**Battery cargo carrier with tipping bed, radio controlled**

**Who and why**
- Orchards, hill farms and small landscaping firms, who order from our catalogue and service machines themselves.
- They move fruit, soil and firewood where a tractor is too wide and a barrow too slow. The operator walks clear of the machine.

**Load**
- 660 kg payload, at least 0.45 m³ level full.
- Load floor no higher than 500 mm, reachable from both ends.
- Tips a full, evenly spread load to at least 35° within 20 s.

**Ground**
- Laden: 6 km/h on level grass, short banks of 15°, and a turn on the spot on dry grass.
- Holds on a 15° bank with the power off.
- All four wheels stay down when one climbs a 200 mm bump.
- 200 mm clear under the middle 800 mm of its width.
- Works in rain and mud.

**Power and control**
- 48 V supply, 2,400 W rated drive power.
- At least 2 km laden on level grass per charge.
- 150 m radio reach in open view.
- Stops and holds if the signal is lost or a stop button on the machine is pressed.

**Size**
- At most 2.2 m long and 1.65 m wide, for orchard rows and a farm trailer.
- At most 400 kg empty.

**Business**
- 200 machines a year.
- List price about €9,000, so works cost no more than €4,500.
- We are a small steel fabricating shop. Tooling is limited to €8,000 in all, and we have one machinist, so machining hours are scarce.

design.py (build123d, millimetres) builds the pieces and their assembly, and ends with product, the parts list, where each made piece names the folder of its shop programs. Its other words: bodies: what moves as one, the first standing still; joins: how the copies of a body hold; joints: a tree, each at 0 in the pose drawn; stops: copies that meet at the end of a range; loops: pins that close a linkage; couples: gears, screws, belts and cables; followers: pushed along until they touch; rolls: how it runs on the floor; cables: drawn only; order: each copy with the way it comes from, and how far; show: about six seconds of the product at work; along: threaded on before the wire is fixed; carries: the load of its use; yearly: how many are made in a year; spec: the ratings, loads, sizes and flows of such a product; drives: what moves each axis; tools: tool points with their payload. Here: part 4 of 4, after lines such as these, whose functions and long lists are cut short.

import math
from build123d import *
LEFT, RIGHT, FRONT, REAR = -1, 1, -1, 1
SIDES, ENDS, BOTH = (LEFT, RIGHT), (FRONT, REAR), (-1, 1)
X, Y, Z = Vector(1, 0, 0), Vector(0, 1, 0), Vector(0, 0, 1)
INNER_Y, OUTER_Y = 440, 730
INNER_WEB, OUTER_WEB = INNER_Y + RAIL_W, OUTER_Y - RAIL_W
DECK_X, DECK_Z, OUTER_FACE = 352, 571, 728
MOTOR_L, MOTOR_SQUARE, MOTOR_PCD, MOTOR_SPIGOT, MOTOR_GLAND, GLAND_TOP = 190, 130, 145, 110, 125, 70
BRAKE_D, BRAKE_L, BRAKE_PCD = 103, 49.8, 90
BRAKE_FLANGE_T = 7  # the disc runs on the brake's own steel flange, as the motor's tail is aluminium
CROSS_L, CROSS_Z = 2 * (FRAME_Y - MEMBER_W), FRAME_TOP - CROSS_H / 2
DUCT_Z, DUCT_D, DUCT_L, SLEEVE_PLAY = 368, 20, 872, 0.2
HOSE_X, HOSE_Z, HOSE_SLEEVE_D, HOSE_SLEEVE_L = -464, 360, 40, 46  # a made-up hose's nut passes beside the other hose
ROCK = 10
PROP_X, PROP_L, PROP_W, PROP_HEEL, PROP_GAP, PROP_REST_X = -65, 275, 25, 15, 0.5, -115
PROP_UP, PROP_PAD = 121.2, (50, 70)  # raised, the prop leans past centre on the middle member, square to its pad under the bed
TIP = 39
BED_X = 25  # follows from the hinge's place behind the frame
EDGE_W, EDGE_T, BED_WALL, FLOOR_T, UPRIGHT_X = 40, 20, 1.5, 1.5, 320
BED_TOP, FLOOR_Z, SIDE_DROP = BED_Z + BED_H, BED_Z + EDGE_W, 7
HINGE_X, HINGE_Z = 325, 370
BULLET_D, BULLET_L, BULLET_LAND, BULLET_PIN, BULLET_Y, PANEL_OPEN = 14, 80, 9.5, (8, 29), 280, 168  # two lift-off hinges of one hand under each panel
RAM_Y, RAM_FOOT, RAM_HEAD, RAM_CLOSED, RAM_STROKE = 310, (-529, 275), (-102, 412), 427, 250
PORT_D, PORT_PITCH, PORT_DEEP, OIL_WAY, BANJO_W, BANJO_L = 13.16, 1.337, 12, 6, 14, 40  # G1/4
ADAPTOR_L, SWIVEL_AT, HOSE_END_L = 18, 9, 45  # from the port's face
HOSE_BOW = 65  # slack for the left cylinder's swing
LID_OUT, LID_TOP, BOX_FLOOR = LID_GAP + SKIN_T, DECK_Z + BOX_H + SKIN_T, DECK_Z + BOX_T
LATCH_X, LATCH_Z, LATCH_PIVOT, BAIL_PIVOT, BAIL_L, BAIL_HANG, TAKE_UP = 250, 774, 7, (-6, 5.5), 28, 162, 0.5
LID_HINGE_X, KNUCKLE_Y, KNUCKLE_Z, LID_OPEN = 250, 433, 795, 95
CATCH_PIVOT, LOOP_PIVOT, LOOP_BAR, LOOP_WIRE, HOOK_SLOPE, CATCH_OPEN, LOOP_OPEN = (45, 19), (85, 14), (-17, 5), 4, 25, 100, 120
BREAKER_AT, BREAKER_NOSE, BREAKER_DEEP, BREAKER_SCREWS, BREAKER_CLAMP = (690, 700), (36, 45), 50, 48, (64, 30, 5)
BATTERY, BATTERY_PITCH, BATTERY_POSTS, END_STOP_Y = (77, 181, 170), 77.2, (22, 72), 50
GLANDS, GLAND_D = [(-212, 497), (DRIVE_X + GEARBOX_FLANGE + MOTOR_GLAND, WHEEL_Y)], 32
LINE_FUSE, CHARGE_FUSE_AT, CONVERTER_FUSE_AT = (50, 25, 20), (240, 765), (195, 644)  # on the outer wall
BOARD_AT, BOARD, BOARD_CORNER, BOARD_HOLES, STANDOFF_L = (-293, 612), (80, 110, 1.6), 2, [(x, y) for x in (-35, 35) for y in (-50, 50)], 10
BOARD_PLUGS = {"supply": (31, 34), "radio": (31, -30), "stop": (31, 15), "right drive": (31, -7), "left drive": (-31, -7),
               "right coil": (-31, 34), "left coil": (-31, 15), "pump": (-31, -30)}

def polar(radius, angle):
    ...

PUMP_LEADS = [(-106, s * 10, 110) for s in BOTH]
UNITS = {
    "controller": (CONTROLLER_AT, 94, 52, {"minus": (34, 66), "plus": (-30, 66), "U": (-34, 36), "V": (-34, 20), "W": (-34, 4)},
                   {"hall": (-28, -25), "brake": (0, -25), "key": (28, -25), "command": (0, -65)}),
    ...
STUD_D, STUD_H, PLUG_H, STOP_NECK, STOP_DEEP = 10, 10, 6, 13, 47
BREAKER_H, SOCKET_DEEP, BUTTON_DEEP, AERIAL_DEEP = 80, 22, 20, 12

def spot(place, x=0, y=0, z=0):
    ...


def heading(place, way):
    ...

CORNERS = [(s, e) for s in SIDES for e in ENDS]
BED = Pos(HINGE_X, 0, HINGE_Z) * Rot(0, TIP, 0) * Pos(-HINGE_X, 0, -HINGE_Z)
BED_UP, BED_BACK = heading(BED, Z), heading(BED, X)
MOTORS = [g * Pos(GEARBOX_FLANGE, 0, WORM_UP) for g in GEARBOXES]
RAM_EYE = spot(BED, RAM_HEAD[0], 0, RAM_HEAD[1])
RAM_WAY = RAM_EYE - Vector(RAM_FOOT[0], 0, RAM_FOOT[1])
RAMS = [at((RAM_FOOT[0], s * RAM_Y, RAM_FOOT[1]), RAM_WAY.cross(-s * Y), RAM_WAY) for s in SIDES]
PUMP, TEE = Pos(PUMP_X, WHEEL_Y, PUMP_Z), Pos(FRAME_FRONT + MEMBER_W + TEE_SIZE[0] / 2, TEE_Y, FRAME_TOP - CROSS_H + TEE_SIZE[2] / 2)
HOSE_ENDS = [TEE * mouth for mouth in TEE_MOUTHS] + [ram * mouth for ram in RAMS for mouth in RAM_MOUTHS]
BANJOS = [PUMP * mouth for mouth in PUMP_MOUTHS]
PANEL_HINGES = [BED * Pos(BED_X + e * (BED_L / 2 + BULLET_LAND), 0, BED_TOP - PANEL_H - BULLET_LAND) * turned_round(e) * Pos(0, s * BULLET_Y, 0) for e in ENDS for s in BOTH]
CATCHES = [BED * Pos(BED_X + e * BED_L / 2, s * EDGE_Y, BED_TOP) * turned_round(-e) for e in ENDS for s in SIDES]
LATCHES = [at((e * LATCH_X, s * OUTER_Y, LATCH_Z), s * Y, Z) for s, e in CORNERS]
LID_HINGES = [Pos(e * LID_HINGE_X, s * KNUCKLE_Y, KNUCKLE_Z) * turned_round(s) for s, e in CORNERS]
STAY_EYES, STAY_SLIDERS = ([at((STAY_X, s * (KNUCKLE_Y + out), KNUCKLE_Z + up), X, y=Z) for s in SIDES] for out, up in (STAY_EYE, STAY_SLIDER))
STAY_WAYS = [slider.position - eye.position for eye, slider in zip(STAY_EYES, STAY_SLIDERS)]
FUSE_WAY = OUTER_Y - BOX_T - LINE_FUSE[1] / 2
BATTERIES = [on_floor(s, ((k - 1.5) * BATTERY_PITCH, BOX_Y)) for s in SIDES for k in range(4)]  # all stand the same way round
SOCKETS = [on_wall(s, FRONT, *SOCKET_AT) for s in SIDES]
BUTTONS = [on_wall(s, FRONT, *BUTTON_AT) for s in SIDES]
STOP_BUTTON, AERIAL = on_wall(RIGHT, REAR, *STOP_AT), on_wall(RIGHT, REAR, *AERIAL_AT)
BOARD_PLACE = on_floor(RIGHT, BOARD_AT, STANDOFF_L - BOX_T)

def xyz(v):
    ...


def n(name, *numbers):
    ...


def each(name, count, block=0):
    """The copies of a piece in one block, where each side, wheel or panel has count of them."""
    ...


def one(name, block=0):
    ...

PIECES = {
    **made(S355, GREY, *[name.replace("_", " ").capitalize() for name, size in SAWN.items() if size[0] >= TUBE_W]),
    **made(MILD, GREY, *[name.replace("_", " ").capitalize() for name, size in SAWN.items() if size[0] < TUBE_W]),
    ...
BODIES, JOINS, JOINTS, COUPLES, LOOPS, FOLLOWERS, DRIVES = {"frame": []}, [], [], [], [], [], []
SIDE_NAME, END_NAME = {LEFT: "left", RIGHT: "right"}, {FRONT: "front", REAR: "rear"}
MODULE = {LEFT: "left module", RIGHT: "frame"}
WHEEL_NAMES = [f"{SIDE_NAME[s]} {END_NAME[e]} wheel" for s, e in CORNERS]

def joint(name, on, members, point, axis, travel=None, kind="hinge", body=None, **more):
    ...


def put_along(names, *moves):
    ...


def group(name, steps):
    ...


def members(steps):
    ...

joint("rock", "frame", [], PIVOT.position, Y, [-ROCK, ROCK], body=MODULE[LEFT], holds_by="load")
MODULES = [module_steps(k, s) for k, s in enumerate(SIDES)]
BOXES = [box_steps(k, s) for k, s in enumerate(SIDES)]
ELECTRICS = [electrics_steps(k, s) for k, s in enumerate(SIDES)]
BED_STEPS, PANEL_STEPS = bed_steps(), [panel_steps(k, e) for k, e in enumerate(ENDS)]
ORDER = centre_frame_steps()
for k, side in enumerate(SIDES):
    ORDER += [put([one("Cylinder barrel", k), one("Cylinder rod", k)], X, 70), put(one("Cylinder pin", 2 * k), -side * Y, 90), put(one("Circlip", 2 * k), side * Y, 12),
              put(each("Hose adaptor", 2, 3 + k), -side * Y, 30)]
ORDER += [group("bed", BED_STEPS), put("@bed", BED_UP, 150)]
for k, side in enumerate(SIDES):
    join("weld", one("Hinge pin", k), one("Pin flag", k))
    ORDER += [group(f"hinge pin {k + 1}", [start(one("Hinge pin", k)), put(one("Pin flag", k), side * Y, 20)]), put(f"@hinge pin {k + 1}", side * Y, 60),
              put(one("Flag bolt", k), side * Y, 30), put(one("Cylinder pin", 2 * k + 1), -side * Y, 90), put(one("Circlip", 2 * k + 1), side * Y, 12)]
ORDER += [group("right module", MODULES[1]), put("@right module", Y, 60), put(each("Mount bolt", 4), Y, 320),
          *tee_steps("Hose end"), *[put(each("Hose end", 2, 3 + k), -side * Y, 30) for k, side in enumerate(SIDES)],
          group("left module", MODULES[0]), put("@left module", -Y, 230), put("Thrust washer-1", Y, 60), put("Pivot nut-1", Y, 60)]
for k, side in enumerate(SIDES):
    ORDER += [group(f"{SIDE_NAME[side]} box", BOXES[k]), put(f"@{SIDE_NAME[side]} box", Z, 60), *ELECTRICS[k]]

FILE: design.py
for k, end in enumerate(ENDS):
    ORDER += [group(f"{END_NAME[end]} panel", PANEL_STEPS[k]),
              {**put_along(f"@{END_NAME[end]} panel", 35 * end * Y, 60 * end * BED_BACK), "aside": {loop: xyz(30 * BED_UP - 50 * end * BED_BACK) for loop in each("Catch loop", 2, k)}}]

# Tipping: the hinge is driven; each cylinder swings and slides to follow it.
LEVEL = {"tip": -TIP}
joint("tip", "frame", members(BED_STEPS) + n("Cylinder pin", 2, 4) + n("Circlip", 2, 4), (HINGE_X, 0, HINGE_Z), Y, [-TIP, 0], body="bed")
for k, side in enumerate(SIDES):
    name = SIDE_NAME[side]
    joint(f"{name} cylinder", "frame", [one("Cylinder barrel", k)] + each("Hose adaptor", 2, 3 + k) + each("Hose end", 2, 3 + k), RAMS[k].position, Y)
    joint(f"{name} rod", f"{name} cylinder", [one("Cylinder rod", k)], RAMS[k].position, RAM_WAY, [round(RAM_CLOSED + out - RAM_WAY.length, 1) for out in (0, RAM_STROKE)], "slide")
    LOOPS.append({"between": [f"{name} rod", "bed"], "at": xyz(RAM_EYE + side * RAM_Y * Y), "axis": xyz(Y)})
    joint(f"{name} lid", MODULE[side], [one("Lid", k), one("Stay bracket", k)] + each("Lid leaf", 2, k) + each("Latch keeper", 2, k), LID_HINGES[2 * k].position, side * X, [0, LID_OPEN],
          after=LEVEL, holds_by=[one("Stay arm", k), one("Stay slider", k)])
    joint(f"{name} stay", f"{name} lid", [one("Stay arm", k)], STAY_EYES[k].position, X)
    LOOPS.append({"between": [f"{name} stay", MODULE[side]], "type": "slot", "at": xyz(STAY_SLIDERS[k].position), "axis": xyz(X), "along": xyz(STAY_WAYS[k].normalized())})
# At their least lever, 170 mm, the pistons give 4000 N m at 94 bar and 4700 at the relief's 110; the full bed asks 2150.
# The ratings are those of both cylinders together, which one pump feeds
DRIVES.append({"joint": "tip", "by": ["Cylinder barrel-1", "Cylinder rod-1"], "rated": 4000, "peak": 4700, "speed": 2.6, "brake": True})
joint("service prop", "frame", ["Service prop-1"] + each("Prop cap", 2), (PROP_X, 0, CROSS_Z), Y, [0, PROP_UP], holds_by="hand")

# A catch's lever is lifted first. Its cranked loop springs as it passes the centre, slides out from under the hook on the panel's rail, and is swung up by hand.
for k in range(4):
    catch, latch = CATCHES[k], LATCHES[k]
    joint(f"catch lever {k + 1}", "bed", [one("Catch lever", k)], spot(catch, CATCH_PIVOT[0], 0, CATCH_PIVOT[1]), heading(catch, -Y), [0, CATCH_OPEN], after=LEVEL, holds_by="hand")
    joint(f"catch loop {k + 1}", f"catch lever {k + 1}", [one("Catch loop", k)], spot(catch, LOOP_PIVOT[0], 0, LOOP_PIVOT[1]), heading(catch, Y), [0, LOOP_OPEN])
    FOLLOWERS.append({"joint": f"catch loop {k + 1}", "between": [one("Catch loop", k), each("Panel rail", 2, k // 2)[1]], "toward": -1})
    joint(f"latch lever {k + 1}", MODULE[CORNERS[k][0]], [one("Latch lever", k)], spot(latch, 0, 0, LATCH_PIVOT), heading(latch, Y), [0, 80], holds_by="hand")
    joint(f"latch bail {k + 1}", f"latch lever {k + 1}", [one("Latch bail", k)], spot(latch, BAIL_PIVOT[0], 0, BAIL_PIVOT[1]), heading(latch, Y), [0, 170],
          after={**LEVEL, f"{SIDE_NAME[CORNERS[k][0]]} lid": LID_OPEN}, holds_by="hand")
# Uncaught, a panel drops on its hinges and slides off them sideways; the rear one is taken off before a load is tipped.
for k, end in enumerate(ENDS):
    joint(f"{END_NAME[end]} panel", "bed", members(PANEL_STEPS[k]), PANEL_HINGES[2 * k].position, end * Y, {"turn": [0, PANEL_OPEN], "slide": [0, BULLET_PIN[1] + 1]}, "turn-slide", comes_out=True,
          after={**LEVEL, **{f"catch {part} {2 * k + j}": angle for part, angle in (("lever", CATCH_OPEN), ("loop", LOOP_OPEN)) for j in (1, 2)}},
          holds_by=[one("Catch loop", 2 * k), one("Catch keeper", 2 * k)])
BODIES["left module"] = members(MODULES[0] + BOXES[0] + ELECTRICS[0]) + ["Thrust washer-1", "Pivot nut-1"]
for carrier in ("left module", "bed"):
    BODIES[carrier] = [c for c in BODIES[carrier] if not any(c in own for name, own in BODIES.items() if name != carrier)]


def cable(kind, corners, side=RIGHT, bodies=None):
    """A lead along corners, given for the right side, with bends of over three diameters. bodies: the one that holds each corner."""
    d, finish = kind
    corners = [Vector(p.X, side * p.Y, p.Z) for p in map(Vector, corners)]
    bodies, ways = bodies or [MODULE[side]] * len(corners), [(b - a).normalized() for a, b in zip(corners, corners[1:])]
    through = [[bodies[0], xyz(corners[0]), xyz(ways[0])]]
    for body, corner, before, after in zip(bodies[1:], corners[1:], ways, ways[1:]):
        reach = 3.1 * d * math.tan(math.radians(before.get_angle(after)) / 2)
        through += [[body, xyz(corner - reach * before), xyz(before)], [body, xyz(corner + reach * after), xyz(after)]]
    CABLES.append({"d": d, "finish": finish, "through": through + [[bodies[-1], xyz(corners[-1]), xyz(ways[-1])]]})


def terminal(unit, name):
    (x, y), _, height, studs, plugs = UNITS[unit]
    dx, dy = {**studs, **plugs}[name]
    return Vector(x + dx, y + dy, BOX_FLOOR + height + (STUD_H if name in studs else PLUG_H))


def board_plug(name):
    return spot(BOARD_PLACE, *BOARD_PLUGS[name], BOARD[2])


def post(side, block, pole):
    """A battery's plus (1) or minus (-1) post, as its lead is given: for the right side."""
    point = spot(BATTERIES[4 * SIDES.index(side) + block], pole * BATTERY_POSTS[0], -BATTERY_POSTS[1], BATTERY[2] + STUD_H)
    return Vector(point.X, side * point.Y, point.Z)


def level(point, z):
    return Vector(*tuple(point)[:2], z)


def bridge(start, end, z, *via):
    """Straight up or down from start to the height z, through the places via, and straight to end."""
    return [start, *[level(p, z) for p in (start, *via, end)], end]


def lug(stud, toward):
    """Where a ring terminal leaves its stud."""
    return stud - 4 * Z + STUD_D / 2 * (level(toward, stud.Z) - stud).normalized()


def link(first, second):
    return [lug(first, second), lug(second, first)]


def drop(stud, end):
    """Level from a stud, then straight up or down to end."""
    return [lug(stud, end), level(end, stud.Z - 4), end]


def pole(inward, aside, way):
    """A terminal on the top or the underside of the breaker."""
    return Vector(DECK_X - inward, BREAKER_AT[0] + aside, BREAKER_AT[1] + way * BREAKER_H / 2)


def fuse_ends(where):
    return [Vector(where[0] + e * LINE_FUSE[0] / 2, FUSE_WAY, where[1]) for e in ENDS]


def wire_module(side):
    outlet, brake = spot(MOTORS[1], MOTOR_GLAND, 0, GLAND_TOP), spot(MOTORS[1], MOTOR_L + BRAKE_FLANGE_T + 25, -32, math.sqrt(BRAKE_D ** 2 / 4 - 32 ** 2))
    for block in range(3):
        cable(PLUS, link(post(side, block, 1), post(side, block + 1, -1)), side)
    cable(PLUS, bridge(post(side, 3, 1), terminal("fuse", "in"), 777), side)
    cable(PLUS, bridge(terminal("fuse", "out"), pole(18, 9, 1), 788), side)
    cable(MINUS, bridge(post(side, 0, -1), pole(18, -9, 1), 777), side)
    cable(PLUS, drop(terminal("contactor", "in"), pole(18, 9, -1)), side)
    cable(MINUS, drop(terminal("controller", "minus"), pole(18, -9, -1)), side)
    cable(PLUS, link(terminal("contactor", "out"), terminal("controller", "plus")), side)
    for phase, angle, colour in (("U", 60, "yellow"), ("V", 0, "green"), ("W", -60, "blue")):
        cable((POWER_D, f"{colour} plastic"), drop(terminal("controller", phase), outlet + polar(7, angle)), side)
    cable(SIGNAL, bridge(terminal("controller", "hall"), outlet + (-5, 4, 0), 660), side)
    cable(PAIR, bridge(terminal("controller", "brake"), terminal("contactor", "brake in"), 675), side)
    cable(PAIR, bridge(terminal("contactor", "brake out"), outlet + (-5, -4, 0), 675)[:-2] + bridge(level(outlet + (-5, -4, 0), 675), brake, 545, (outlet.X - 5, brake.Y)), side)
    button, socket, key = spot(BUTTONS[1], z=-BUTTON_DEEP), spot(SOCKETS[1], z=-SOCKET_DEEP), terminal("controller", "key")
    cable(PAIR, [button, button + 30 * X, (-WAY_X, OUTER_WAY - 8, button.Z), (WAY_X, OUTER_WAY - 8, button.Z), level(key, button.Z), key], side)
    load, source = fuse_ends(CHARGE_FUSE_AT)
    cable(CHARGE, [socket, socket + 40 * X, (-WAY_X, OUTER_WAY, socket.Z), level(load - 105 * X, socket.Z), load - 35 * X, load], side)
    cable(CHARGE, [source, source + 20 * X, level(pole(40, 0, 1), source.Z), pole(40, 0, 1)], side)


def cross(kind, layer, right, left):
    """A lead to the left box through the middle member; it hangs in a loop beside the pivot, which moves it by 15 mm each way. right, left: its corners in each box."""
    duct, under = Vector(0, INNER_Y + 16, DUCT_Z + layer), level(left[0], 470 + 2 * layer)
    down, up = right + [under, duct - 110 * X, duct], [duct, duct - 45 * X, duct + (-85, 0, -32), duct + (-150 + layer, layer, -18), under] + left
    cable(kind, down + [Vector(p.X, -p.Y, p.Z) for p in up], bodies=["frame"] * (len(down) + 1) + [MODULE[LEFT]] * (len(up) - 1))


def wire_controls():
    command, coil, stop, aerial = terminal("controller", "command"), terminal("contactor", "coil"), spot(STOP_BUTTON, z=-STOP_DEEP), spot(AERIAL, z=-AERIAL_DEEP)
    feed, gate = terminal("converter", "in"), Vector(GLANDS[0])
    load, source = fuse_ends(CONVERTER_FUSE_AT)
    cable(PAIR, [pole(40, 0, -1), level(pole(40, 0, -1), source.Z), source + 25 * X, source])
    cable(PAIR, [load, (feed.X, load.Y, load.Z), level(feed, load.Z), feed])
    cable(PAIR, bridge(terminal("converter", "out"), board_plug("supply"), 625))
    cable(SIGNAL, bridge(terminal("receiver", "out"), board_plug("radio"), 615))
    cable(COAX, bridge(terminal("receiver", "aerial"), aerial - 50 * X, 798)[:-1] + [aerial - 25 * X, aerial])
    cable(SIGNAL, bridge(board_plug("stop"), stop, stop.Z, (board_plug("stop").X, INNER_WAY), (WAY_X - 10, INNER_WAY))[:-2] + [stop - 25 * X, stop])
    cable(SIGNAL, bridge(board_plug("right drive"), command, 702, (board_plug("right drive").X, INNER_WAY), (command.X, INNER_WAY)))
    cable(PAIR, bridge(board_plug("right coil"), coil, 660, (board_plug("right coil").X, OUTER_WAY), (coil.X, OUTER_WAY)))
    cable(PAIR, bridge(board_plug("pump"), terminal("relay", "coils"), 655))
    for name, z, turn, colour in (("plus", 690, terminal("relay", "plus").X, "red"), ("minus", 680, -WAY_X, "black")):
        source, target = terminal("controller", name), terminal("relay", name)
        cable((PUMP_LEAD_D, f"{colour} plastic"), bridge(source, target, z, (source.X, INNER_WAY - 12), (turn, INNER_WAY - 12), *[(turn, target.Y)] * (turn != target.X)))
    for name, aside, inlet, z in zip("AB", (-5, 5), PUMP_LEADS, (525, 545)):
        hole = gate + (-5, aside)
        cable((PUMP_LEAD_D, "black plastic"), drop(terminal("relay", name), hole)[:-2] + bridge(level(hole, terminal("relay", name).Z - 4), spot(PUMP, *inlet), z))
    for kind, plug, aside, end, z, way in ((SIGNAL, "left drive", 0, command, 650, INNER_WAY), (PAIR, "left coil", 5, coil, 662, OUTER_WAY)):
        hole = gate + (aside, aside)
        cross(kind, aside, bridge(board_plug(plug), hole, z)[:-1], bridge(hole, end, z + 50 * (way == INNER_WAY), (hole.X, way), (end.X, way))[1:])
    # The converter's enable loop runs through the second pole of the right power button, and on through that of the left one.
    first, onward, enable = *(spot(BUTTONS[1], 0, s * PAIR[0], -BUTTON_DEEP) for s in BOTH), terminal("converter", "enable")
    cable(PAIR, [first, level(enable, first.Z), enable])
    run = [onward, onward + 30 * X, level(gate + (5, -5), onward.Z)]
    cross(PAIR, -5, run, run[::-1])


def plumb():
    """Thermoplastic hose DN5, 210 bar: one line to the piston sides and one to the rod sides, each shared out by the tee block."""
    tails = [spot(end, z=HOSE_END_L) for end in HOSE_ENDS]
    for k, way in enumerate(BOTH):
        (inlet, branch, outlet), left, right = tails[3 * k:3 * k + 3], tails[6 + k], tails[8 + k]
        port, hole = spot(BANJOS[k], BANJO_L, 0, BANJO_W / 2), Vector(HOSE_X, INNER_WEB + 14, HOSE_Z) + 6 * Vector(-way, way, 1)
        cable(HOSE, [port, port - 25 * X, (port.X - 110, hole.Y, port.Z), hole, hole - 220 * Y, inlet + 45 * Y, inlet])
        bow = branch + (52 + 7 * way) * X
        cable(HOSE, [branch, bow, (bow.X, 140, right.Z + 10), right - 45 * Y, right], bodies=["frame"] * 2 + ["right cylinder"] * 3)
        slack = (outlet + left) / 2 + HOSE_BOW * X
        cable(HOSE, [outlet, outlet - 25 * Y, slack, left + 25 * Y, left], bodies=["frame"] * 2 + ["left cylinder"] * 3)


# Supply rails
#   48 V, two: four 12 V 20 Ah blocks a box, 80 A fuse, 63 A breaker, 100 A contactor, 10 mm2 leads. Each is charged at 4 A through its socket and a 10 A fuse.
#   12 V, 5 A: the converter, behind the right breaker and a 3 A fuse; it feeds the mixer board and the four coils, 0.5 A each.
#     It runs only with both power buttons on and the pack above 42 V: either button cuts radio, drives and pump, and ends the drain.
#   5 V, 0.1 A: the board's regulator, for its controller and the receiver.
# Loads
#   Each traction motor, 31 A rated and 50 A peak from the battery: its controller, by three 10 mm2 phases (51 A rated, 150 A for seconds);
#     its Hall sensors and thermistor by a six-core lead.
#   Each brake, 0.5 A: the same controller's brake output, by a two-core lead through the contactor's auxiliary contact.
#     So it closes when the contactor opens, even while the rolling motor keeps the controller alive.
#   Each controller: speed, direction and enable from the board, by a four-core lead; its key input from the box's power button.
#   Pump motor, 23 A: the reversing relay, behind the right contactor, by 6 mm2 leads; the relay's two coils from the board.
#   Contactor coils: two outputs of the board. The stop button breaks the 12 V of all coils, and so cuts both drives and the pump and closes the brakes.
#   Receiver: three channels to the board; its aerial by a coaxial lead.
POWER_D, PUMP_LEAD_D = 6.5, 5.5
PLUS, MINUS = (POWER_D, "red plastic"), (POWER_D, "black plastic")
SIGNAL, PAIR, CHARGE, COAX, HOSE = (5, "grey plastic"), (4, "black plastic"), (7, "black rubber"), (2.5, "black plastic"), (11, "black rubber")
INNER_WAY, OUTER_WAY, WAY_X = 459, 716, 245  # the leads run along both sides of the batteries
CABLES = []
for side in SIDES:
    wire_module(side)
wire_controls()
plumb()

product = {
    "name": "Remote-controlled all-terrain cargo carrier with tipping bed",
    "yearly": 200,
    "pieces": PIECES,
    "bodies": BODIES,
    "joins": JOINS,
    "joints": JOINTS,
    "loops": LOOPS,
    "couples": COUPLES,
    "followers": FOLLOWERS,
    "drives": DRIVES,
    "stops": [{"joint": "rock", "at": s * ROCK, "between": [lug_name, "Left member-1"]} for s, lug_name in ((1, "Stop lug-1"), (-1, "Stop lug-2"))]
             + [{"joint": "tip", "at": -TIP, "between": ["Rest bar-1", "Buffer-1"]}, {"joint": "service prop", "at": PROP_UP, "between": ["Service prop-1", "Middle member-1"]}],
    "rolls": {"along": xyz(-X), "wheels": [[name, one("Tyre", w)] for w, name in enumerate(WHEEL_NAMES)]},
    "tools": [{"on": "Bed floor-1", "at": xyz(spot(BED, BED_X, 0, FLOOR_Z + FLOOR_T)), "payload_kg": 660}],
    "carries": [{"on": ["Bed floor-1"], "newtons": 6475}],
    "cables": CABLES,
    "order": ORDER,
    "show": [{"move": {"tip": -TIP}, "seconds": 1.5}, {"move": {"roll": 1200}, "seconds": 1.5}, {"move": {"roll": 0}, "seconds": 1.5}, {"move": {"tip": 0}, "seconds": 1.5}],
    "spec": {"grams": 320000, "volts": 48, "watts": 2400},
}
